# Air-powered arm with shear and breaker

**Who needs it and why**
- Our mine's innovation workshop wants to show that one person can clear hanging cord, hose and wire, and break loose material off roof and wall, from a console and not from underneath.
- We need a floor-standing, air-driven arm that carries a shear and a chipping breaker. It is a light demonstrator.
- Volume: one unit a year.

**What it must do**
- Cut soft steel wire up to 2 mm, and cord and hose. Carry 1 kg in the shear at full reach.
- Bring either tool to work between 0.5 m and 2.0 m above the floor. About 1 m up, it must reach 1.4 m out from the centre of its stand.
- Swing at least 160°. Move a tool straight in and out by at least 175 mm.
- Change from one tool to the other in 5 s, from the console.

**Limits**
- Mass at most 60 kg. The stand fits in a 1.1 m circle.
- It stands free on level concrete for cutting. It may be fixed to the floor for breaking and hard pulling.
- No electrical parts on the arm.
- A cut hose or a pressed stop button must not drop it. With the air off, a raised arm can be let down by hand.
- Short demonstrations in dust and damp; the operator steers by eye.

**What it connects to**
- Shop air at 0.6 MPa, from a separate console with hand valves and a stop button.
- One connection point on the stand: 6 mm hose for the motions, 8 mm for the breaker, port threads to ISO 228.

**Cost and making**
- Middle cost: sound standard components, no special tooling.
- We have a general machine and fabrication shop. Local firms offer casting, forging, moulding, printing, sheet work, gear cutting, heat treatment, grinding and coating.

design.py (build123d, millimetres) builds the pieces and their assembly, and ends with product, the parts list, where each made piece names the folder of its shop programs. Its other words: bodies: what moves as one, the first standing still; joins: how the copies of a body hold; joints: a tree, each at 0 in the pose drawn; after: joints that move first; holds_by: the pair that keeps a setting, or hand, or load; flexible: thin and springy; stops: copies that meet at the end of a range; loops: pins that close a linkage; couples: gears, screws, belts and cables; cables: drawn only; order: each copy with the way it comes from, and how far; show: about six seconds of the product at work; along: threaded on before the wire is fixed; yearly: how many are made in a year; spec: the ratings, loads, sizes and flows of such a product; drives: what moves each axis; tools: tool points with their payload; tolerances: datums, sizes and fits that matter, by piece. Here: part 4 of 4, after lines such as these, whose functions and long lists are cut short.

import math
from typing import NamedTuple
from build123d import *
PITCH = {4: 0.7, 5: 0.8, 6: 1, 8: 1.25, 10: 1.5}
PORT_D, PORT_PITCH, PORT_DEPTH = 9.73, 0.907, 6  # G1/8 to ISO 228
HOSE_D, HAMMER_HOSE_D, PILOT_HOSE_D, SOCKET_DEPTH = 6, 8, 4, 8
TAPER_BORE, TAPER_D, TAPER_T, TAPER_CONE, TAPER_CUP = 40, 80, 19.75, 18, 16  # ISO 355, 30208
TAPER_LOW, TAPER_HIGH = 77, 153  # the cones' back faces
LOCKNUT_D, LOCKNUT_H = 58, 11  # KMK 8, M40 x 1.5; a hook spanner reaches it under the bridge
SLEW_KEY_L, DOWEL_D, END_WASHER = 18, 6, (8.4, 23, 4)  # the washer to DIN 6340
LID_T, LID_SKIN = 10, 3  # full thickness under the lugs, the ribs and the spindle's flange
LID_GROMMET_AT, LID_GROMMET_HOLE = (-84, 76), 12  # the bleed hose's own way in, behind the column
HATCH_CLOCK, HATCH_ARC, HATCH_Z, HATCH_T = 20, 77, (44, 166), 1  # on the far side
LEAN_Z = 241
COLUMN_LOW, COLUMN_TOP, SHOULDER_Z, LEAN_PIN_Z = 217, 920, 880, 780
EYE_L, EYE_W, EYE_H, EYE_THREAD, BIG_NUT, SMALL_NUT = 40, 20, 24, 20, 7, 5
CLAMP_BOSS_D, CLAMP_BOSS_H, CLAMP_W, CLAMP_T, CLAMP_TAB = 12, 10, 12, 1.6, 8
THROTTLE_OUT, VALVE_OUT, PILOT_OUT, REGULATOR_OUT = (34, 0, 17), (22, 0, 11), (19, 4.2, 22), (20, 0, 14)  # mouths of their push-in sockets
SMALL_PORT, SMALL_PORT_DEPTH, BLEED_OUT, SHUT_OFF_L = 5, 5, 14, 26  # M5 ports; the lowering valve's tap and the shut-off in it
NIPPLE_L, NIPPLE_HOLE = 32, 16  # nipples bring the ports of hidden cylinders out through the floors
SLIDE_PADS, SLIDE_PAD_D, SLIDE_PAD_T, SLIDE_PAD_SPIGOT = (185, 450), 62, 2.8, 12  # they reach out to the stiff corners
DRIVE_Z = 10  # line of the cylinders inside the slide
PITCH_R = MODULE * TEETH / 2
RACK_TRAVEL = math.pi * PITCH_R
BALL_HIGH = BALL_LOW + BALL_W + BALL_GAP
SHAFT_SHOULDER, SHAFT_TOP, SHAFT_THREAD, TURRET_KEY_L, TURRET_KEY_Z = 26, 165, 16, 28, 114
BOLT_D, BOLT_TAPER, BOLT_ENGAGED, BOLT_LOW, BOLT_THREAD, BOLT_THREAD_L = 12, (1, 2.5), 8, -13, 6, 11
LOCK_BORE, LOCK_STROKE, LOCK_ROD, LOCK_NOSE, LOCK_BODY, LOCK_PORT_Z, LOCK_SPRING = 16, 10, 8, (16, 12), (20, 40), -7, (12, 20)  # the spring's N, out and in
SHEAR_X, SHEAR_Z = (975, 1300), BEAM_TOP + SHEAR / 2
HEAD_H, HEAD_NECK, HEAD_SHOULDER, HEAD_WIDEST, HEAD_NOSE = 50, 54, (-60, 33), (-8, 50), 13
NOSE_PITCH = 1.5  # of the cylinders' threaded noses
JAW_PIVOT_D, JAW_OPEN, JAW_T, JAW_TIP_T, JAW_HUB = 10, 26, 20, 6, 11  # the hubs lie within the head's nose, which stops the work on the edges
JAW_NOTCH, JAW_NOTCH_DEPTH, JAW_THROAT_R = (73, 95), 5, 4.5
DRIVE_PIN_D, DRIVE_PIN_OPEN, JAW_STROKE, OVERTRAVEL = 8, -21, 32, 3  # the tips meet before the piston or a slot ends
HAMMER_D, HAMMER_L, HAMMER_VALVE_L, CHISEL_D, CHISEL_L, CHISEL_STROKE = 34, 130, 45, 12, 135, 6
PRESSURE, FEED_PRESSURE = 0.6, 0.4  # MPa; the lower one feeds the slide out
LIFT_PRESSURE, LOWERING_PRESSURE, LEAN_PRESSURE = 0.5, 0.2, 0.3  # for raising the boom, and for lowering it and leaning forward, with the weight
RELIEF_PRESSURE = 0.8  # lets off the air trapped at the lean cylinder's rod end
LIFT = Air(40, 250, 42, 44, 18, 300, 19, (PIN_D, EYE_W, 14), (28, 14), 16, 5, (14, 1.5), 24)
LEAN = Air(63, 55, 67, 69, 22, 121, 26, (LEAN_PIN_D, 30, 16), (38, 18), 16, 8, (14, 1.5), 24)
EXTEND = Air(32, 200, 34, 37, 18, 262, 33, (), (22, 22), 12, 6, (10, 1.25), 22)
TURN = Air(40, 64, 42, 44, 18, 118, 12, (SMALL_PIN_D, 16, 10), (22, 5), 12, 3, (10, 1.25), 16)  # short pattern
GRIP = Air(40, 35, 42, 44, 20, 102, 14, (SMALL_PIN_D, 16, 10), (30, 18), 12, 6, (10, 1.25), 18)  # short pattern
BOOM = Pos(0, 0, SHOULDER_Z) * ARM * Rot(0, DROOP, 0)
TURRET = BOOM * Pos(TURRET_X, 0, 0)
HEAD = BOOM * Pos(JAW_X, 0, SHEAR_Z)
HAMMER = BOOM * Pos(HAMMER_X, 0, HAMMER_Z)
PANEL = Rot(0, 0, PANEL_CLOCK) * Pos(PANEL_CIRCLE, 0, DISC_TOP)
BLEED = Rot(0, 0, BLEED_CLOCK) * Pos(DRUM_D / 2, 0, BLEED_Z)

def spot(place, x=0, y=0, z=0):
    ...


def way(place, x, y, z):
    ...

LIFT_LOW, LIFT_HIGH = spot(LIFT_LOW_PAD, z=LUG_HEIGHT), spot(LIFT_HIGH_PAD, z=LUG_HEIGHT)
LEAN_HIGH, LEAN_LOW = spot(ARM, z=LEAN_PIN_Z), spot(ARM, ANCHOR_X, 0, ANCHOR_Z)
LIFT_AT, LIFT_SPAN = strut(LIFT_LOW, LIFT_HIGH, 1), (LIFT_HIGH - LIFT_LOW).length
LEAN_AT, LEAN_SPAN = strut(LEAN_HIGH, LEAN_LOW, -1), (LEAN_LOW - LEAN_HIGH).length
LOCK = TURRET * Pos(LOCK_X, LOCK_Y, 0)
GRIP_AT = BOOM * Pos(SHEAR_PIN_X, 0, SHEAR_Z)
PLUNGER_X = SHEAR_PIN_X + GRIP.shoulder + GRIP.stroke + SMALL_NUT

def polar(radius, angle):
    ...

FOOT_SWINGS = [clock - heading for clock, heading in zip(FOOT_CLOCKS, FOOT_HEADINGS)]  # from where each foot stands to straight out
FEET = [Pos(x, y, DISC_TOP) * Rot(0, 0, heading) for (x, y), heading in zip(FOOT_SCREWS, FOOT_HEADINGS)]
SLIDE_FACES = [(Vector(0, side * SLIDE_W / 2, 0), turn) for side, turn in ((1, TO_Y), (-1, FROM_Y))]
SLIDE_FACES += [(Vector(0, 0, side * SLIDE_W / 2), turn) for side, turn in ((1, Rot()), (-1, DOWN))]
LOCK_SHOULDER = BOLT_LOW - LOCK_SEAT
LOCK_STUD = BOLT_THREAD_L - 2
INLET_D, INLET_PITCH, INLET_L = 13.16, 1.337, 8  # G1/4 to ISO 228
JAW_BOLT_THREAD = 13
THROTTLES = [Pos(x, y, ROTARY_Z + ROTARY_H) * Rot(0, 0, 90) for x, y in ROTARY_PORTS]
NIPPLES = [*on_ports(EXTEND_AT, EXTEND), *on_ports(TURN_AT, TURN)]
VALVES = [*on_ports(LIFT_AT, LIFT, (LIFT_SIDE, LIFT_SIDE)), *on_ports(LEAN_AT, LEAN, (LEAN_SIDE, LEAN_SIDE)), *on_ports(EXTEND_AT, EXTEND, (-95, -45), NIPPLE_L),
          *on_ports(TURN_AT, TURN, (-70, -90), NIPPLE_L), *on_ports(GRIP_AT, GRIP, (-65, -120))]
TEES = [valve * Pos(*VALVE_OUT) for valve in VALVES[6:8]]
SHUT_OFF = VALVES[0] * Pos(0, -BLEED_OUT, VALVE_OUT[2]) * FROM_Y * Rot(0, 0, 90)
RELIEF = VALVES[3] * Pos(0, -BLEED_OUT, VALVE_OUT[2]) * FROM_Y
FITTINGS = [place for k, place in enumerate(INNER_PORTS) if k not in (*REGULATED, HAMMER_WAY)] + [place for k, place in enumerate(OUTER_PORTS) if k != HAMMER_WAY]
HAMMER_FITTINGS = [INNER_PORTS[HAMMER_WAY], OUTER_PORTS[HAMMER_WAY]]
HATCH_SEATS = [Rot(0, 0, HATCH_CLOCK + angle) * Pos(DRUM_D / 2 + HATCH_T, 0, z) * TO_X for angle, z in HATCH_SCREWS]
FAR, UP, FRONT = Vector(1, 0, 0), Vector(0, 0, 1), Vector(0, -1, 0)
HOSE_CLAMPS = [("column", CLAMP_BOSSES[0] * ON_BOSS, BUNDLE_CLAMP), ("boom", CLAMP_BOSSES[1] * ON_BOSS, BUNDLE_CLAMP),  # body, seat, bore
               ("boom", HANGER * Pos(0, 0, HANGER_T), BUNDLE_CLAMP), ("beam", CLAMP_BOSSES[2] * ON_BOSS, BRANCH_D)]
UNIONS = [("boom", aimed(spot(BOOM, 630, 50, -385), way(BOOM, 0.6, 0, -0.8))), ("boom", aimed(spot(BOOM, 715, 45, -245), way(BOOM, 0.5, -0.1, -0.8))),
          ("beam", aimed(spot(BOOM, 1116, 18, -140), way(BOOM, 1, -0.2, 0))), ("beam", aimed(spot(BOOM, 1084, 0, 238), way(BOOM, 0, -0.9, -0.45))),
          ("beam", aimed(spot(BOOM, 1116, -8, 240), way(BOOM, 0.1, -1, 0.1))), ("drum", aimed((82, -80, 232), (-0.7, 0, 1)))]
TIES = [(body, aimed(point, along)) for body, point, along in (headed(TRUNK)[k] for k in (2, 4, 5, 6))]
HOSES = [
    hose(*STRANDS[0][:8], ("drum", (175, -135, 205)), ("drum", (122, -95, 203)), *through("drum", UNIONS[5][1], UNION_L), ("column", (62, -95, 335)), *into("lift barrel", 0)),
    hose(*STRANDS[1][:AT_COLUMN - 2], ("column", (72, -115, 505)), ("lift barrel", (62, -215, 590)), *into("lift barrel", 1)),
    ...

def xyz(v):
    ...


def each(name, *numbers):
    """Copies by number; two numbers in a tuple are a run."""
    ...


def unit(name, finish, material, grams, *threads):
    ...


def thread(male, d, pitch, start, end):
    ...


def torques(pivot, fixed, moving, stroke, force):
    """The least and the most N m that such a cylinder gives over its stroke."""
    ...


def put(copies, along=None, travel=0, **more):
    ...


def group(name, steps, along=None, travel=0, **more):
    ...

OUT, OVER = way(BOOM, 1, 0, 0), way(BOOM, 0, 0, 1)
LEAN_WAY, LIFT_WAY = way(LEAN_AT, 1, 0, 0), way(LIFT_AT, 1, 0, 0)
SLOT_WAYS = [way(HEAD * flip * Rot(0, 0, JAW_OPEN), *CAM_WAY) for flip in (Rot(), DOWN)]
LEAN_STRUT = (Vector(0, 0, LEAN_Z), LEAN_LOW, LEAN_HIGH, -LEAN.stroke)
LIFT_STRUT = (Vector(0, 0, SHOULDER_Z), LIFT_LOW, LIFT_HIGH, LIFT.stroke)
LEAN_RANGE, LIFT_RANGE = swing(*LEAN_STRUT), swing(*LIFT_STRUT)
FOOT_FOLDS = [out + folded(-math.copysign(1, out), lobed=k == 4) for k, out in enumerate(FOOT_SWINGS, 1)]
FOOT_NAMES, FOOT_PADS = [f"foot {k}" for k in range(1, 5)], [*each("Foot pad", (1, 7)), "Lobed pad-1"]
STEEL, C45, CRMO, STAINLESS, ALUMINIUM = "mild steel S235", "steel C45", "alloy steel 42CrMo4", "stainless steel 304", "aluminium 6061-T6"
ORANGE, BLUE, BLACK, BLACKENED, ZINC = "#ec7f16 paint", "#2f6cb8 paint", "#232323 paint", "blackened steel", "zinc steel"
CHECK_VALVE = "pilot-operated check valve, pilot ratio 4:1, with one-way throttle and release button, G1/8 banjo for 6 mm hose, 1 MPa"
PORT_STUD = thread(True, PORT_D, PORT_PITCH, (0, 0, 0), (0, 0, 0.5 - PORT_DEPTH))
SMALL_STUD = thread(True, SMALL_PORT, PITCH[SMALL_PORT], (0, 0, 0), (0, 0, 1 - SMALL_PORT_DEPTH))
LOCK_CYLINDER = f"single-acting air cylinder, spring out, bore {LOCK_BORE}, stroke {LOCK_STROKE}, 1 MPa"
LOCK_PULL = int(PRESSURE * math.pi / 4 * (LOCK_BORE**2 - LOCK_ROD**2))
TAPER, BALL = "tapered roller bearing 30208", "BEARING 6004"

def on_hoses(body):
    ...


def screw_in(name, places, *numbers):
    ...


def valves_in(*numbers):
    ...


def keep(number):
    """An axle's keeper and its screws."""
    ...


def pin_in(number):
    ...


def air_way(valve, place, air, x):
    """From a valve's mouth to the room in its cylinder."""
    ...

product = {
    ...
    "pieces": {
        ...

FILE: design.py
        "Throttle": unit("dual speed controller, meter-in and meter-out, G1/8 elbow for 6 mm hose, 1 MPa", "black plastic", "brass C360", 30, PORT_STUD),
        "Lock cylinder": unit(LOCK_CYLINDER, "aluminium", ALUMINIUM, 32, thread(True, LOCK_NOSE[0], NOSE_PITCH, (0, 0, 0), (0, 0, LOCK_NOSE[1])),
                              thread(False, SMALL_PORT, PITCH[SMALL_PORT], (0, LOCK_BODY[0] / 2 + 2, LOCK_PORT_Z), (0, LOCK_BODY[0] / 2 + 2 - SMALL_PORT_DEPTH, LOCK_PORT_Z))),
        "Lock piston": unit(LOCK_CYLINDER, "chrome", C45, 22, thread(True, BOLT_THREAD, PITCH[BOLT_THREAD], (0, 0, LOCK_SHOULDER), (0, 0, LOCK_SHOULDER + LOCK_STUD))),
        "Shuttle valve": unit("shuttle valve, M5 banjo for two 4 mm hoses, 1 MPa", "black plastic", "PBT-GF30", 8, SMALL_STUD),
        "Branch tee": unit("plug-in reducing tee, 6 mm stem, for 6 and 4 mm hose", "black plastic", "PBT-GF30", 5),
        "Shut-off valve": unit("push-button 2/2 valve, normally shut, M5 stud, for 4 mm hose, 1 MPa", "chrome", "brass C360", 16, SMALL_STUD),
        **{f"{name} regulator": unit(f"relieving pressure regulator with free return, set and sealed at {pressure} MPa, G1/8 banjo for 6 mm hose", "black plastic", "PBT-GF30", 30, PORT_STUD)
           for name, pressure in (("Lift", LIFT_PRESSURE), ("Lowering", LOWERING_PRESSURE), ("Lean", LEAN_PRESSURE))},
        **{name: unit(f"round push-in fitting G1/8 with inner hexagon for {d} mm hose, 1 MPa", "chrome", "brass C360", grams, PORT_STUD)
           for name, d, grams in (("Hose fitting", HOSE_D, 10), ("Hammer hose fitting", HAMMER_HOSE_D, 11))},
        "Check valve": unit(CHECK_VALVE, "black plastic", "brass C360", 32, PORT_STUD),
        **{name: unit(f"{CHECK_VALVE}, with {port}", "black plastic", "brass C360", 34, PORT_STUD,
                      thread(False, SMALL_PORT, PITCH[SMALL_PORT], (0, -BLEED_OUT, VALVE_OUT[2]), (0, SMALL_PORT_DEPTH - BLEED_OUT, VALVE_OUT[2])))
           for name, port in (("Lowering valve", "a choked M5 port"), ("Lean valve", "an M5 port"))},
        "Relief valve": unit(f"relief valve set and sealed at {RELIEF_PRESSURE} MPa, M5 stud", "chrome", "brass C360", 8, SMALL_STUD),
        "Nipple": unit(f"extension nipple G1/8 x {NIPPLE_L}", "chrome", "brass C360", 28, PORT_STUD, thread(False, PORT_D, PORT_PITCH, (0, 0, NIPPLE_L), (0, 0, NIPPLE_L - PORT_DEPTH))),
        "Bleed valve": unit("bulkhead hand bleed valve M12 with exhaust tail", "black plastic", "PBT-GF30", 45, thread(True, 12, 1, (0, 0, 0), (-9, 0, 0))),
        "Bleed nut": {"bought": "ISO4035 M12x1"},
        "Rod eye": unit("rod eye M14 x 1.5 for a 12 mm pin", ZINC, C45, 140, thread(False, *LIFT.thread, (-EYE_L, 0, 0), (EYE_THREAD - EYE_L, 0, 0))),
        "Slew bearing cup": unit(TAPER, "steel", "bearing steel 100Cr6", 140), "Slew bearing cone": unit(TAPER, "steel", "bearing steel 100Cr6", 290),
        "Turret bearing outer": {"bought": BALL}, "Turret bearing inner": {"bought": BALL},
        "Lip seal": unit("radial shaft seal 50 x 80 x 7", "black rubber", "rubber NBR", 30),
        "Locknut": unit("self-locking bearing nut KMK 8, M40 x 1.5", "steel", C45, 100, thread(False, TAPER_BORE, 1.5, (0, 0, 0), (0, 0, LOCKNUT_H))),
        "Cylinder nut": unit("cylinder mounting nut M22 x 1.5", ZINC, STEEL, 25, thread(False, EXTEND.nose[0], NOSE_PITCH, (0, 0, 0), (0, 0, 8))),
        "Slew key": unit(f"parallel key DIN 6885 A 6 x 6 x {SLEW_KEY_L}", "steel", C45, 5),
        "Turret key": unit(f"parallel key DIN 6885 A 6 x 6 x {TURRET_KEY_L}", "steel", C45, 8),
        "Circlip": {**unit("circlip DIN 472 42 x 1.75", BLACKENED, "spring steel", 6), "flexible": True},
        "Slide grommet": unit("blind grommet for a 36 mm hole in 1.2 mm sheet", "black rubber", "rubber CR", 3),
        "Shear grommet": unit("grommet for a 24 mm hole in 1 mm sheet", "black rubber", "rubber CR", 2),
        "Hose union": unit("push-in union for 6 mm hose", "black plastic", "PBT-GF30", 5),
        **{f"{body.title()} hose clamp": unit(f"rubber-lined hose clamp DIN 3016, {d} x {CLAMP_W}", "black rubber", "steel DC01", d // 2) for body, _, d in HOSE_CLAMPS},
        **{name: unit("self-adhesive clamp for 4 mm hose", "black plastic", "PA6", 1) for name in ("Lid hose clamp", "Bleed hose clamp")},
        "Lid grommet": unit(f"grommet for a {LID_GROMMET_HOLE} mm hole in {LID_SKIN} mm sheet", "black rubber", "rubber CR", 1),
        "Cable tie": {**unit("cable tie 4.6 x 150", "black plastic", "PA6", 1), "flexible": True},
        "Small cable tie": {**unit("cable tie 4.6 x 100", "black plastic", "PA6", 1), "flexible": True},
        "Strap": {**unit("worm-drive band clamp, 12 mm band", "stainless steel", STAINLESS, 35), "flexible": True},
        "Jaw bolt": unit("dome-head shoulder screw 10 x 50, M8, shoulder to ISO 7379", BLACKENED, CRMO, 45, thread(True, 8, PITCH[8], (0, 0, -HEAD_H), (0, 0, -HEAD_H - JAW_BOLT_THREAD))),
        "Foot washer": {"bought": "ISO7089 M10"}, "Foot screw": {"bought": "ISO7380 M10x12", "finish": BLACKENED}, "Lid screw": {"bought": "ISO10642 M8x20", "finish": BLUE},
        "Small screw": {"bought": "ISO7380 M4x6"}, "Short screw": {"bought": "ISO7380 M5x10"}, "Keeper screw": {"bought": "ISO7380 M5x10"},
        "Disc screw": {"bought": "ISO7380 M6x12"}, "Bridge screw": {"bought": "ISO4762 M8x20"},
        "Block screw": {"bought": "ISO4762 M5x25"}, "Turret screw": {"bought": "ISO4762 M5x16", "finish": BLACKENED},
        "Rod nut": {"bought": "ISO4035 M14x1.5"}, "Small rod nut": {"bought": "ISO4035 M10x1.25"},
        "Clamp nut": {"bought": "ISO10511 M4"}, "Cradle nut": {"bought": "ISO4032 M4"}, "Jaw nut": {"bought": "ISO7040 M8"}, "Wave washer": {"bought": "DIN137 M8"},
        "Lid dowel": {"bought": "ISO2338 6x14"}, "Stop pin": {"bought": "ISO2338 5x8"}, "Guide dowel": {"bought": "ISO2338 4x10"},
        "Drive pin": unit("hardened dowel pin ISO 8734 8 x 20", "steel", "bearing steel 100Cr6", 8),
        "Lug pin clip": {"bought": "DIN6799 9"}, "Lean pin clip": {"bought": "DIN6799 12"}, "Small pin clip": {"bought": "DIN6799 6"},
    },
    "bodies": {
        "base": ["Base disc-1"],
        **{name: [f"Foot-{k}", *FOOT_PADS[2 * k - 2:2 * k]] for k, name in enumerate(FOOT_NAMES, 1)},
        "drum": ["Drum lid-1", "Drum wall-1", "Hatch-1", "Spindle-1", "Locknut-1", "Brake disc-1", "Slew output-1", "Slew key-1", "Output washer-1", "Output screw-1", "Bleed valve-1",
                 "Bleed nut-1", "Column lug-1", "Keeper lug-1", "Foot axle-1", "Keeper-1", "Lug pin-1", "Lug pin clip-1", *on_hoses("drum"), *each("Slew bearing cone", 1, 2),
                 *each("Lid dowel", 1, 2), *each("Lid screw", (1, 6)), *each("Disc screw", (1, 4)), *each("Small screw", (1, 4)), *each("Anchor rib", 1, 2),
                 *each("Lid hose clamp", 1, 2), *each("Keeper screw", 1, 2), "Lid grommet-1"],
        "column": ["Column-1", "Foot boss-1", "Lean pin-1", "Lean pin clip-1", "Column pad-1", "Lug pin-2", "Lug pin clip-2", "Shoulder axle-1", "Keeper-2", "Clamp boss-1",
                   "Column hose clamp-1", "Short screw-7", *on_hoses("column"), *each("Bush", 1, 2), *each("Pin sleeve", 1, 2), *each("Cylinder lug", 1, 2), *each("Keeper screw", 3, 4),
                   "Keeper pad-1", "Bleed hose clamp-1"],
        "lean barrel": ["Lean cylinder-1", "Lean valve-1", "Relief valve-1", "Check valve-2"],
        "lean rod": ["Lean piston-1", "Tie rod-1", "Rod eye-1", *each("Rod nut", 1, 2)],
        "lift barrel": ["Lift cylinder-1", "Lowering valve-1", "Shut-off valve-1", "Check valve-1"],
        "lift rod": ["Lift piston-1", "Rod eye-2", "Rod nut-3"],
        "boom": ["Boom-1", "Shoulder boss-1", "Lug pad-1", "Lug pin-3", "Lug pin clip-3", "Bulkhead-1", "Extension cylinder-1", "Cylinder nut-1", "Clamp boss-2", "Hose hanger-1",
                 *on_hoses("boom"), *each("Boom hose clamp", 1, 2), *each("Bush", 3, 4), *each("Cylinder lug", 3, 4), *each("Short screw", (1, 4), 8, 9), *each("Nipple", 1, 2),
                 *each("Check valve", 3, 4)],
        "slide": ["Slide tube-1", "Slide grommet-1", "Extension piston-1", "Small rod nut-1", "Push rod-1", "Cross head-1", "Cross pin-1", "Small pin clip-1", "Rack guide-1",
                  "Turret cylinder-1", "Turret housing-1", "Outer spacer-1", "Circlip-1", *each("Slide pad", (1, 8)), *each("Pad shim", (1, 8)), *each("Guide dowel", 1, 2),
                  *each("Turret screw", (1, 4)), *each("Turret bearing outer", 1, 2), *each("Nipple", 3, 4), *each("Check valve", 5, 6), *each("Branch tee", 1, 2),
                  "Lock sleeve-1", "Lock cylinder-1", "Shuttle valve-1"],
        "rack": ["Rack-1", "Turret piston-1", "Small rod nut-2", "Stop ring-1"],
        "lock bolt": ["Lock bolt-1", "Lock piston-1"],
        "beam": ["Tool beam-1", "Beam hub-1", "Turret shaft-1", "Turret key-1", "Turret nut-1", "Inner spacer-1", "Hub spacer-1", "Shear tube-1", "Jaw cylinder-1",
                 "Shear pin-1", "Small pin clip-2", "Head-1", "Jaw bolt-1", "Thrust sleeve-1", "Wave washer-1", "Jaw nut-1", "Hammer barrel-1", "Chisel holder-1", "Hammer valve-1",
                 "Hammer lever-1", "Hammer coupler-1", "Shear grommet-1", "Clamp boss-3", "Beam hose clamp-1", *on_hoses("beam"), *each("Turret bearing inner", 1, 2),
                 *each("Strap", 1, 2), *each("Short screw", 5, 6, 10), *each("Cradle", 1, 2), *each("U-bolt", 1, 2), *each("Clamp nut", (1, 4)), *each("Check valve", 7, 8),
                 *each("Cradle nut", (1, 4)), *each("Lock socket", 1, 2)],
        "plunger": ["Plunger-1", "Jaw piston-1", "Small rod nut-3", "Drive pin-1"],
        "far jaw": ["Jaw-1"],
        "near jaw": ["Jaw-2"],
        "chisel": ["Chisel-1"],
    },
    "joins": [
        # TIG welds, before paint; those under the disc and on the pivot bosses are dressed flush. The anchor ribs are held in line by a mandrel.
        # On the boom, lug pad and hanger are stitched along the tube's corners only, clear of the slide pads' tracks.
        *[[copy, "Base disc-1", "weld"] for copy in (*each("Post", (1, 4)), *each("Foot pivot", (1, 4)))],
        *[[copy, "Drum wall-1", "weld"] for copy in each("Anchor rib", 1, 2)],
        *[[copy, "Drum lid-1", "weld"] for copy in ("Drum wall-1", "Column lug-1", "Keeper lug-1", *each("Anchor rib", 1, 2))],
        *[[copy, "Column-1", "weld"] for copy in ("Foot boss-1", "Column pad-1", "Keeper pad-1", "Clamp boss-1", *each("Pin sleeve", 1, 2))],
        *[[copy, "Boom-1", "weld"] for copy in ("Shoulder boss-1", "Lug pad-1", "Clamp boss-2", "Hose hanger-1")],
        *[[f"Cylinder lug-{k}", "Column pad-1" if k < 3 else "Lug pad-1", "weld"] for k in range(1, 5)],
        *[[copy, "Tool beam-1", "weld"] for copy in ("Beam hub-1", "Clamp boss-3", *each("Lock socket", 1, 2))], ["Lock sleeve-1", "Slide tube-1", "weld"],
        *[[pad, f"Foot-{k // 2 + 1}", "glue"] for k, pad in enumerate(FOOT_PADS)], ["Sole-1", "Base disc-1", "glue"],
        *[[copy, "Drum lid-1", "glue"] for copy in each("Lid hose clamp", 1, 2)], ["Bleed hose clamp-1", "Column-1", "glue"], ["Stop ring-1", "Turret piston-1", "glue"],
        *[pair for k in range(1, 5) for pair in ([f"Stop pin-{k}", "Base disc-1", "press"], [f"Buffer-{k}", f"Post-{k}", "press"])],
        *[[f"Bush-{k}", "Foot boss-1" if k < 3 else "Shoulder boss-1", "press"] for k in range(1, 5)],
        *[[copy, "Bearing housing-1", "press"] for copy in ("Lip seal-1", *each("Slew bearing cup", 1, 2))],
        # Inner rings sit lightly on k6, so that their nuts can draw them up; the nuts hold them
        *[[copy, "Spindle-1", "press"] for copy in (*each("Slew bearing cone", 1, 2), *each("Lid dowel", 1, 2))],
        *[[copy, "Turret shaft-1", "press"] for copy in ("Turret key-1", *each("Turret bearing inner", 1, 2))],
        *[[copy, "Turret housing-1", "press"] for copy in each("Turret bearing outer", 1, 2)],
        # The pads' fit only keeps them on until the boom shuts them in
        *[[copy, "Slide tube-1", "press"] for copy in each("Slide pad", (1, 8))],
        *[[copy, "Rack guide-1", "press"] for copy in each("Guide dowel", 1, 2)],
        ["Slew key-1", "Slew output-1", "press"], ["Drive pin-1", "Plunger-1", "press"],
        *[[f"Lug pin clip-{k}", f"Lug pin-{k}", "snap"] for k in range(1, 4)],
        ["Lean pin clip-1", "Lean pin-1", "snap"], ["Small pin clip-1", "Cross pin-1", "snap"], ["Small pin clip-2", "Shear pin-1", "snap"],
        ["Circlip-1", "Turret housing-1", "snap"], ["Slide grommet-1", "Slide tube-1", "snap"], ["Shear grommet-1", "Shear tube-1", "snap"], ["Lid grommet-1", "Drum lid-1", "snap"],
        *[[f"Branch tee-{k}", f"Check valve-{k + 4}", "press"] for k in (1, 2)],  # gripped by the sockets' collets
        # Thread locker, where the hammer shakes a thread
        *[[copy, "Rack guide-1", "glue"] for copy in each("Turret screw", (1, 4))],
        *[[f"Short screw-{k}", "Bulkhead-1" if k < 5 else "Head-1", "glue"] for k in range(1, 7)],
        *[[f"Keeper screw-{k}", "Keeper lug-1" if k < 3 else "Keeper pad-1", "glue"] for k in range(1, 5)],
        ["Lock bolt-1", "Lock piston-1", "glue"], ["Lock cylinder-1", "Lock sleeve-1", "glue"],
        ["Turret nut-1", "Turret shaft-1", "glue"], ["Push rod-1", "Cross head-1", "glue"], ["Cylinder nut-1", "Extension cylinder-1", "glue"], ["Plunger-1", "Jaw piston-1", "glue"],
        *[[strap, held, "clamp"] for strap in each("Strap", 1, 2) for held in ("Tool beam-1", "Shear tube-1")],
    ],
    # Each pair is screwed together and its two dowel holes are reamed through both; the lid's and the tube's are then opened to a slip fit.
    "tolerances": {"together": [["Spindle", "Drum lid"], ["Rack guide", "Slide tube"]]},
    # Lean and shoulder stand at the low ends of their strokes: the tools work on roof and wall, from 0.36 m above the floor upward.
    "joints": [
        {"name": "slew", "type": "hinge", "on": "base", "moves": "drum", "at": [0, 0, TAPER_HIGH], "axis": xyz(UP), "range": [-90, 90]},
        {"name": "lean", "type": "hinge", "on": "drum", "moves": "column", "at": [0, 0, LEAN_Z], "axis": xyz(-FAR), "range": [0, LEAN_RANGE]},
        {"name": "shoulder", "type": "hinge", "on": "column", "moves": "boom", "at": [0, 0, SHOULDER_Z], "axis": xyz(-FAR), "range": [0, LIFT_RANGE]},
        {"name": "extension", "type": "slide", "on": "boom", "moves": "slide", "at": xyz(spot(BOOM, sum(SLIDE_PADS) / 2)), "axis": list(OUT), "range": [0, EXTEND.stroke]},
        {"name": "turret", "type": "hinge", "on": "slide", "moves": "beam", "at": xyz(spot(TURRET, z=BALL_HIGH)), "axis": list(-OVER), "range": [0, 180],
         "after": {"turret lock": LOCK_STROKE}},
        {"name": "turret lock", "type": "slide", "on": "slide", "moves": "lock bolt", "at": xyz(spot(LOCK)), "axis": list(-OVER), "range": [0, LOCK_STROKE]},
        {"name": "jaws", "type": "slide", "on": "beam", "moves": "plunger", "at": xyz(spot(BOOM, PLUNGER_X, 0, SHEAR_Z)), "axis": list(-OUT), "range": [0, JAW_STROKE]},
        {"name": "chisel", "type": "slide", "on": "beam", "moves": "chisel", "at": xyz(spot(HAMMER)), "axis": list(-OUT), "range": [0, CHISEL_STROKE]},
        {"name": "lean cylinder", "type": "hinge", "on": "column", "moves": "lean barrel", "at": xyz(LEAN_HIGH), "axis": xyz(FAR)},
        {"name": "lean stroke", "type": "slide", "on": "lean barrel", "moves": "lean rod", "at": xyz(spot(LEAN_AT, LEAN.front)), "axis": list(-LEAN_WAY)},
        {"name": "lift cylinder", "type": "hinge", "on": "column", "moves": "lift barrel", "at": xyz(LIFT_LOW), "axis": xyz(FAR)},
        {"name": "lift stroke", "type": "slide", "on": "lift barrel", "moves": "lift rod", "at": xyz(spot(LIFT_AT, LIFT.front)), "axis": list(LIFT_WAY)},
        {"name": "rack", "type": "slide", "on": "slide", "moves": "rack", "at": xyz(spot(TURRET, 0, -PITCH_R, DRIVE_Z)), "axis": list(OUT)},
        *[{"name": name, "type": "hinge", "on": "base", "moves": name, "at": xyz(spot(place)), "axis": xyz(UP), "range": sorted(ends), "holds_by": [f"Foot washer-{k}", f"Foot-{k}"],
           **({"after": {FOOT_NAMES[2]: FOOT_SWINGS[2]}} if k == 2 else {})}  # the second and the third fold toward each other
          for k, (name, place, *ends) in enumerate(zip(FOOT_NAMES, FEET, FOOT_SWINGS, FOOT_FOLDS), 1)],
        *[{"name": f"{side} jaw", "type": "hinge", "on": "beam", "moves": f"{side} jaw", "at": xyz(spot(HEAD)), "axis": list(OVER)} for side in ("far", "near")],
    ],

    # Lean and shoulder end where their pistons do, the turret on its piston's end and its stop ring, the slew on its actuator's shock absorbers.
    "stops": [
        *[{"joint": "extension", "at": at, "between": ["Extension piston-1", "Extension cylinder-1"]} for at in (0, EXTEND.stroke)],
        *[{"joint": "turret lock", "at": at, "between": ["Lock piston-1", "Lock cylinder-1"]} for at in (0, LOCK_STROKE)],
        *[{"joint": "chisel", "at": at, "between": ["Chisel-1", "Hammer barrel-1"]} for at in (0, CHISEL_STROKE)],
        {"joint": "jaws", "at": 0, "between": ["Jaw piston-1", "Jaw cylinder-1"]}, {"joint": "jaws", "at": JAW_STROKE, "between": ["Jaw-1", "Jaw-2"]},
        *[{"joint": name, "at": out, "between": [f"Foot-{k}", f"Stop pin-{k}"]} for k, (name, out) in enumerate(zip(FOOT_NAMES, FOOT_SWINGS), 1)],
    ],
    "loops": [
        {"between": ["lean rod", "drum"], "at": xyz(LEAN_LOW), "axis": xyz(FAR)},
        {"between": ["lift rod", "boom"], "at": xyz(LIFT_HIGH), "axis": xyz(FAR)},
        *[{"between": [f"{side} jaw", "plunger"], "type": "slot", "at": xyz(spot(HEAD, DRIVE_PIN_OPEN)), "axis": list(OVER), "along": list(along)}
          for side, along in zip(("far", "near"), SLOT_WAYS)],
    ],
    "couples": [{"follows": "rack", "drive": "turret", "ratio": -RACK_TRAVEL / 180, "between": ["Rack-1", "Turret shaft-1"]}],
    # At the pressure that each gets, without friction: rated is the least over the stroke, peak the most.
    "drives": [
        {"joint": "slew", "by": ["Slew actuator-1", "Slew output-1"], "rated": 23, "peak": 23, "speed": 20, "brake": True},
        {"joint": "lean", "by": ["Lean cylinder-1", "Lean piston-1"], **torques(*LEAN_STRUT, LEAN.pull), "speed": 10},
        {"joint": "shoulder", "by": ["Lift cylinder-1", "Lift piston-1"], **torques(*LIFT_STRUT, LIFT.push * LIFT_PRESSURE / PRESSURE), "speed": 15},
        {"joint": "extension", "by": ["Extension cylinder-1", "Extension piston-1"], "rated": int(EXTEND.push * FEED_PRESSURE / PRESSURE), "peak": int(EXTEND.pull), "speed": 100},
        {"joint": "turret", "by": ["Turret cylinder-1", "Turret piston-1"], "rated": round(TURN.pull * PITCH_R / 1000, 1), "peak": round(TURN.push * PITCH_R / 1000, 1), "speed": 45},
        # Air draws the bolt against its spring; the spring shoots it
        {"joint": "turret lock", "by": ["Lock cylinder-1", "Lock piston-1"], "rated": LOCK_SPRING[0], "peak": LOCK_PULL - LOCK_SPRING[1], "speed": 100},
        # With friction the edges give 1600 N on a 2 mm wire in the throat, and the shut tips 400 N: for cord, hose and soft wire, not for steel strand.
        {"joint": "jaws", "by": ["Jaw cylinder-1", "Jaw piston-1"], "rated": int(GRIP.pull), "peak": int(GRIP.push), "speed": 35},
        {"joint": "chisel", "by": ["Hammer barrel-1", "Chisel-1"], "rated": 150, "peak": 150, "speed": 800},
    ],
    # Free-standing, it works with its feet clamped straight out, and the lift stalls before the base lifts. With the breaker, on work that is itself fixed,
    # and with a foot folded, the disc is held by its four anchors.
    "tools": [{"on": "Head-1", "at": xyz(spot(HEAD, sum(JAW_NOTCH) / 2)), "payload_kg": 1}],
    # Air: 0.6 MPa from the console, which holds the shut-off, the filter-regulator, the hand valves, a 0.4 MPa regulator for the slide's way out,
    # and the latching stop button, which dumps their supply. The stop vents every hose, and so does a centred lever, but for the slew's. There is no electric rail.
    # Three sealed regulators on the connector limit raising the boom to 0.5 MPa, lowering it to 0.2 MPa and leaning forward to 0.3 MPa.
    # The console vents the hoses for drawing in and leaning back unless air from the jaws' opening hose or from a key valve joins them to their levers.
    # Lift, lean, extension, turret and jaws: two 6 mm hoses each. A check valve on each cylinder port holds the axis when its hoses vent or burst; a 4 mm line from
    # the other port's inlet opens it, and its button lets the trapped air out. At the lean cylinder's rod end a relief valve opens at 0.8 MPa.
    # Hand lowering: the shut-off is screwed into the lowering valve, so the bleed hose is empty unless its button is held; the valve on the drum sets the rate.
    # Slew: two 6 mm hoses from a pressure-centre valve, which keeps both chambers charged; each port is metered out and in. The lever's second section feeds
    # the brake's hose through a valve that the slew's hoses open at 0.4 MPa, so the brake is on unless the lever is held and both chambers are charged.
    # Turret lock: a tee in each turret hose feeds its shuttle valve. The bolt is drawn while the lever is held, before the throttled piston starts, and shoots when it is let go.
    # Hammer: one 8 mm hose; its lever is locked on, and the console switches its air.
    "cables": HOSES,
    "order": [
        put("Base disc-1"), put(each("Post", (1, 4)), UP, 20), put(each("Foot pivot", (1, 4)), -UP, 20), put(each("Stop pin", (1, 4)), UP, 20), put("Sole-1", -UP, 20),
        put(each("Foot", (1, 4)), UP, 20), put(each("Foot washer", (1, 4)), UP, 20), put(each("Foot screw", (1, 4)), UP, 30),
        put(FOOT_PADS, -UP, 20), put(each("Buffer", (1, 4)), UP, 80),
        *group("connector", [put("Hose connector-1"), put(["Lift regulator-1", "Lowering regulator-1", "Lean regulator-1"], way(PANEL, -1, 0, 0), 45),
                             *screw_in("Hose fitting", FITTINGS, *range(1, len(FITTINGS) + 1)), *screw_in("Hammer hose fitting", HAMMER_FITTINGS, 1, 2)], UP, 50),
        put(each("Block screw", 1, 2), UP, 50),
        *group("slew drive", [put(["Slew actuator-1", "Slew output-1"]), put("Slew key-1", FRONT, 20), *screw_in("Throttle", THROTTLES, 1, 2)], UP, 90),
        *group("slew bearing", [
            put("Bridge plate-1"), put("Bearing housing-1", UP, 20), put(each("Bridge screw", (5, 8)), UP, 100),
            put(["Slew bearing cup-1", "Slew bearing cone-1"], -UP, 40), put(["Slew bearing cup-2", "Slew bearing cone-2"], UP, 40), put("Lip seal-1", UP, 20),
            *group("spindle", [put("Spindle-1"), put("Brake disc-1", -UP, 120), put(each("Disc screw", (1, 4)), -UP, 130), put(each("Lid dowel", 1, 2), UP, 20)], UP, 130),
            put("Locknut-1", -UP, 20), put("Slew brake-1", FRONT, 70), put(each("Bridge screw", 9, 10), -UP, 40)], UP, 60),
        put(each("Bridge screw", (1, 4)), UP, 130), put("Output washer-1", UP, 110), put("Output screw-1", UP, 130),
        *group("drum", [
            put("Drum lid-1"), put(["Column lug-1", "Keeper lug-1"], UP, 20), put(each("Anchor rib", 1, 2), -UP, 20), put("Drum wall-1", -UP, 60), put(each("Lid hose clamp", 1, 2), -UP, 180),
            put("Lid grommet-1", UP, 20),
            put("Bleed valve-1", way(BLEED, 1, 0, 0), 30), put("Bleed nut-1", path=[xyz(way(BLEED, -1, 0, 0) * 30), xyz(UP * -120)]),
            *group("lean drive", [
                put(["Lean cylinder-1", "Lean piston-1"]), put("Rod nut-1", LEAN_WAY, 30), put("Tie rod-1", LEAN_WAY, 30), put("Rod nut-2", LEAN_WAY, 30),
                put("Rod eye-1", LEAN_WAY, 30), *screw_in("Lean valve", VALVES[3:], 1), *screw_in("Relief valve", [RELIEF], 1), *valves_in(2)], UP, 130),
            *pin_in(1)], UP, 190),
        put(each("Lid screw", (1, 6)), path=[xyz(UP * 90), xyz(FRONT * 200)]),
        *group("column", [
            put("Column-1"), put("Foot boss-1", FAR, 100), put("Pin sleeve-1", -FAR, 40), put("Pin sleeve-2", FAR, 40), put("Column pad-1", FRONT, 20), put(["Clamp boss-1", "Keeper pad-1"], FAR, 20),
            put(each("Cylinder lug", 1, 2), FRONT, 20), put("Bush-1", -FAR, 30), put("Bush-2", FAR, 30)], (FRONT + UP).normalized(), 280),
        put("Foot axle-1", -FAR, 130), *keep(1), put("Lean pin-1", -FAR, 110), put("Lean pin clip-1", -FRONT, 70),
        *group("boom", [
            put("Boom-1"), put("Shoulder boss-1", FAR, 100), put("Lug pad-1", -OVER, 20), put(["Clamp boss-2", "Hose hanger-1"], FAR, 20), put(each("Cylinder lug", 3, 4), -OVER, 20),
            put("Bush-3", -FAR, 30), put("Bush-4", FAR, 30),
            *group("slide", [
                put("Cross head-1"), put(["Turret cylinder-1", "Turret piston-1"], OUT, 40), put("Stop ring-1", OUT, 30), put("Small rod nut-2", OUT, 30), put("Rack-1", OUT, 30),
                put("Rack guide-1", OUT, 130), put("Push rod-1", -OUT, 30),
                *group("extension drive", [
                    put(["Extension cylinder-1", "Extension piston-1"]), put("Small rod nut-1", OUT, 30), put("Bulkhead-1", -OUT, 40), put("Cylinder nut-1", -OUT, 20)], -OUT, 30),
                *group("slide tube", [put("Slide tube-1"), put("Lock sleeve-1", -OVER, 80)], OUT, 900),
                put("Cross pin-1", -FAR, 90), put("Small pin clip-1", -OUT, 30), put(each("Guide dowel", 1, 2), OVER, 20),
                # The dowelled guide holds the rack out against the piston's end; the pinion goes in mark to mark
                *group("turret bearing", [
                    put("Turret housing-1"), put(["Turret bearing outer-1", "Turret bearing inner-1"], OVER, 60), put("Outer spacer-1", OVER, 50),
                    put("Inner spacer-1", OVER, 50), put(["Turret bearing outer-2", "Turret bearing inner-2"], OVER, 30), put("Circlip-1", OVER, 20),
                    put("Turret shaft-1", -OVER, 150), put("Hub spacer-1", OVER, 100), put("Turret key-1", FAR, 50)], OVER, 50),
                put(each("Turret screw", (1, 4)), OVER, 60), put("Slide grommet-1", -OVER, 20), *screw_in("Nipple", NIPPLES, 3, 4), *valves_in(5, 6),
                *[put(f"Branch tee-{k}", way(place, 1, 0, 0), 30) for k, place in enumerate(TEES, 1)],
                *group("lock", [put(["Lock cylinder-1", "Lock piston-1"]), put("Lock bolt-1", OVER, 20)], -OVER, 140), put("Shuttle valve-1", FAR, 30),
                *[put(each(name, k + 1, k + 5), way(BOOM, *face), 10) for k, (face, _) in enumerate(SLIDE_FACES) for name in ("Pad shim", "Slide pad")]], OUT, 640),
            put(each("Short screw", 1, 2), -OVER, 20), put(each("Short screw", 3, 4), FAR, 20), *screw_in("Nipple", NIPPLES, 1, 2), *valves_in(3, 4)], UP, 130),
        put("Shoulder axle-1", -FAR, 110), *keep(2),
        *group("lift drive", [put(["Lift cylinder-1", "Lift piston-1"]), put("Rod nut-3", LIFT_WAY, 30), put("Rod eye-2", LIFT_WAY, 30),
                              *screw_in("Lowering valve", VALVES, 1), *screw_in("Shut-off valve", [SHUT_OFF], 1), *valves_in(1)], path=[xyz(OUT * 70), xyz(FAR * -120)]),
        *pin_in(2), *pin_in(3),
        *group("tools", [
            put("Tool beam-1"), put("Beam hub-1", OVER, 70), put(each("Lock socket", 1, 2), -OVER, 20), put("Clamp boss-3", FAR, 20), put(each("Cradle", 1, 2), OVER, 20),
            *group("breaker", [put(["Hammer barrel-1", "Chisel holder-1", "Chisel-1", "Hammer valve-1", "Hammer lever-1"]),
                               put("U-bolt-2", path=[xyz(OUT * -75), xyz(OVER * 60)]), put("U-bolt-1", OVER, 60), put(each("Cradle nut", (1, 4)), -OVER, 40)], OVER, 40),
            put(each("Clamp nut", (1, 4)), -OVER, 70),
            *group("shear", [
                put("Head-1"),
                *group("jaw drive", [put(["Jaw cylinder-1", "Jaw piston-1"]), put("Small rod nut-3", OUT, 30), put("Plunger-1", OUT, 30), put("Drive pin-1", OVER, 40)], -OUT, 140),
                *[put(f"Jaw-{k}", path=[xyz(along * 62), xyz(OUT * 60)]) for k, along in enumerate(SLOT_WAYS, 1)],
                put("Thrust sleeve-1", -OVER, 30), put("Jaw bolt-1", OVER, 80), put("Wave washer-1", -OVER, 30), put("Jaw nut-1", -OVER, 30), put("Shear tube-1", -OUT, 200),
                put(each("Short screw", 5, 6), -OVER, 20), put("Shear pin-1", -FAR, 70), put("Small pin clip-2", -OUT, 30),
                put("Shear grommet-1", FAR, 20), *valves_in(7, 8)], OVER, 60),
            put(each("Strap", 1, 2), in_place="wound")], OVER, 100),
        put("Turret nut-1", OVER, 70), put("Hammer coupler-1", path=[xyz(OUT * (INLET_L + 0.5)), xyz(OVER * 80)]),
        put(each("Hose union", (1, len(UNIONS))), UP, 15), put("Bleed hose clamp-1", FAR, 20),
        put(["Column hose clamp-1", *each("Boom hose clamp", 1, 2), "Beam hose clamp-1"], FAR, 40), put(each("Short screw", (7, 10)), FAR, 50),
        put([*each("Cable tie", (1, len(TIES))), *each("Small cable tie", 1, 2)], in_place="tied"),
        put("Hatch-1", (*polar(1, HATCH_CLOCK), 0), 40), *screw_in("Small screw", HATCH_SEATS, 1, 2, 3, 4),
    ],
    "show": [
        *[{"move": dict(zip(FOOT_NAMES[k::2], FOOT_SWINGS[k::2])), "seconds": 0.4} for k in (0, 1)],
        {"move": {"slew": 35, "shoulder": 30, "lean": 8}, "seconds": 1.2},
        {"move": {"extension": EXTEND.stroke}, "seconds": 0.7},
        {"move": {"jaws": JAW_STROKE}, "seconds": 0.5},
        {"move": {"extension": 40, "lean": 18, "shoulder": 15, "slew": -30}, "seconds": 1.2},
        {"move": {"turret lock": LOCK_STROKE}, "seconds": 0.1},
        {"move": {"turret": 180, "jaws": 0}, "seconds": 1.2},
        {"move": {"turret lock": 0}, "seconds": 0.1},
        {"move": {"extension": 180, "lean": 0, "shoulder": 0}, "seconds": 0.8},
        *[{"move": {"chisel": at}, "seconds": 0.1} for at in (CHISEL_STROKE, 0) * 3],
    ],
    "spec": {
        "grams": 47000,
        # N mm on each jaw: 1250 N for a 2 mm soft steel wire, 20 mm from the pivot
        "work": [{"drive": "jaws", "by": "fluid", "out": "far jaw", "travel": JAW_OPEN, "newtons": 25000, "rated": int(GRIP.pull)}],
        "flows": [air_way(1, LIFT_AT, LIFT, LIFT.front - LIFT.cap_l - 10), air_way(8, GRIP_AT, GRIP, GRIP.reach + GRIP.cap_l + 10)],
    },
}
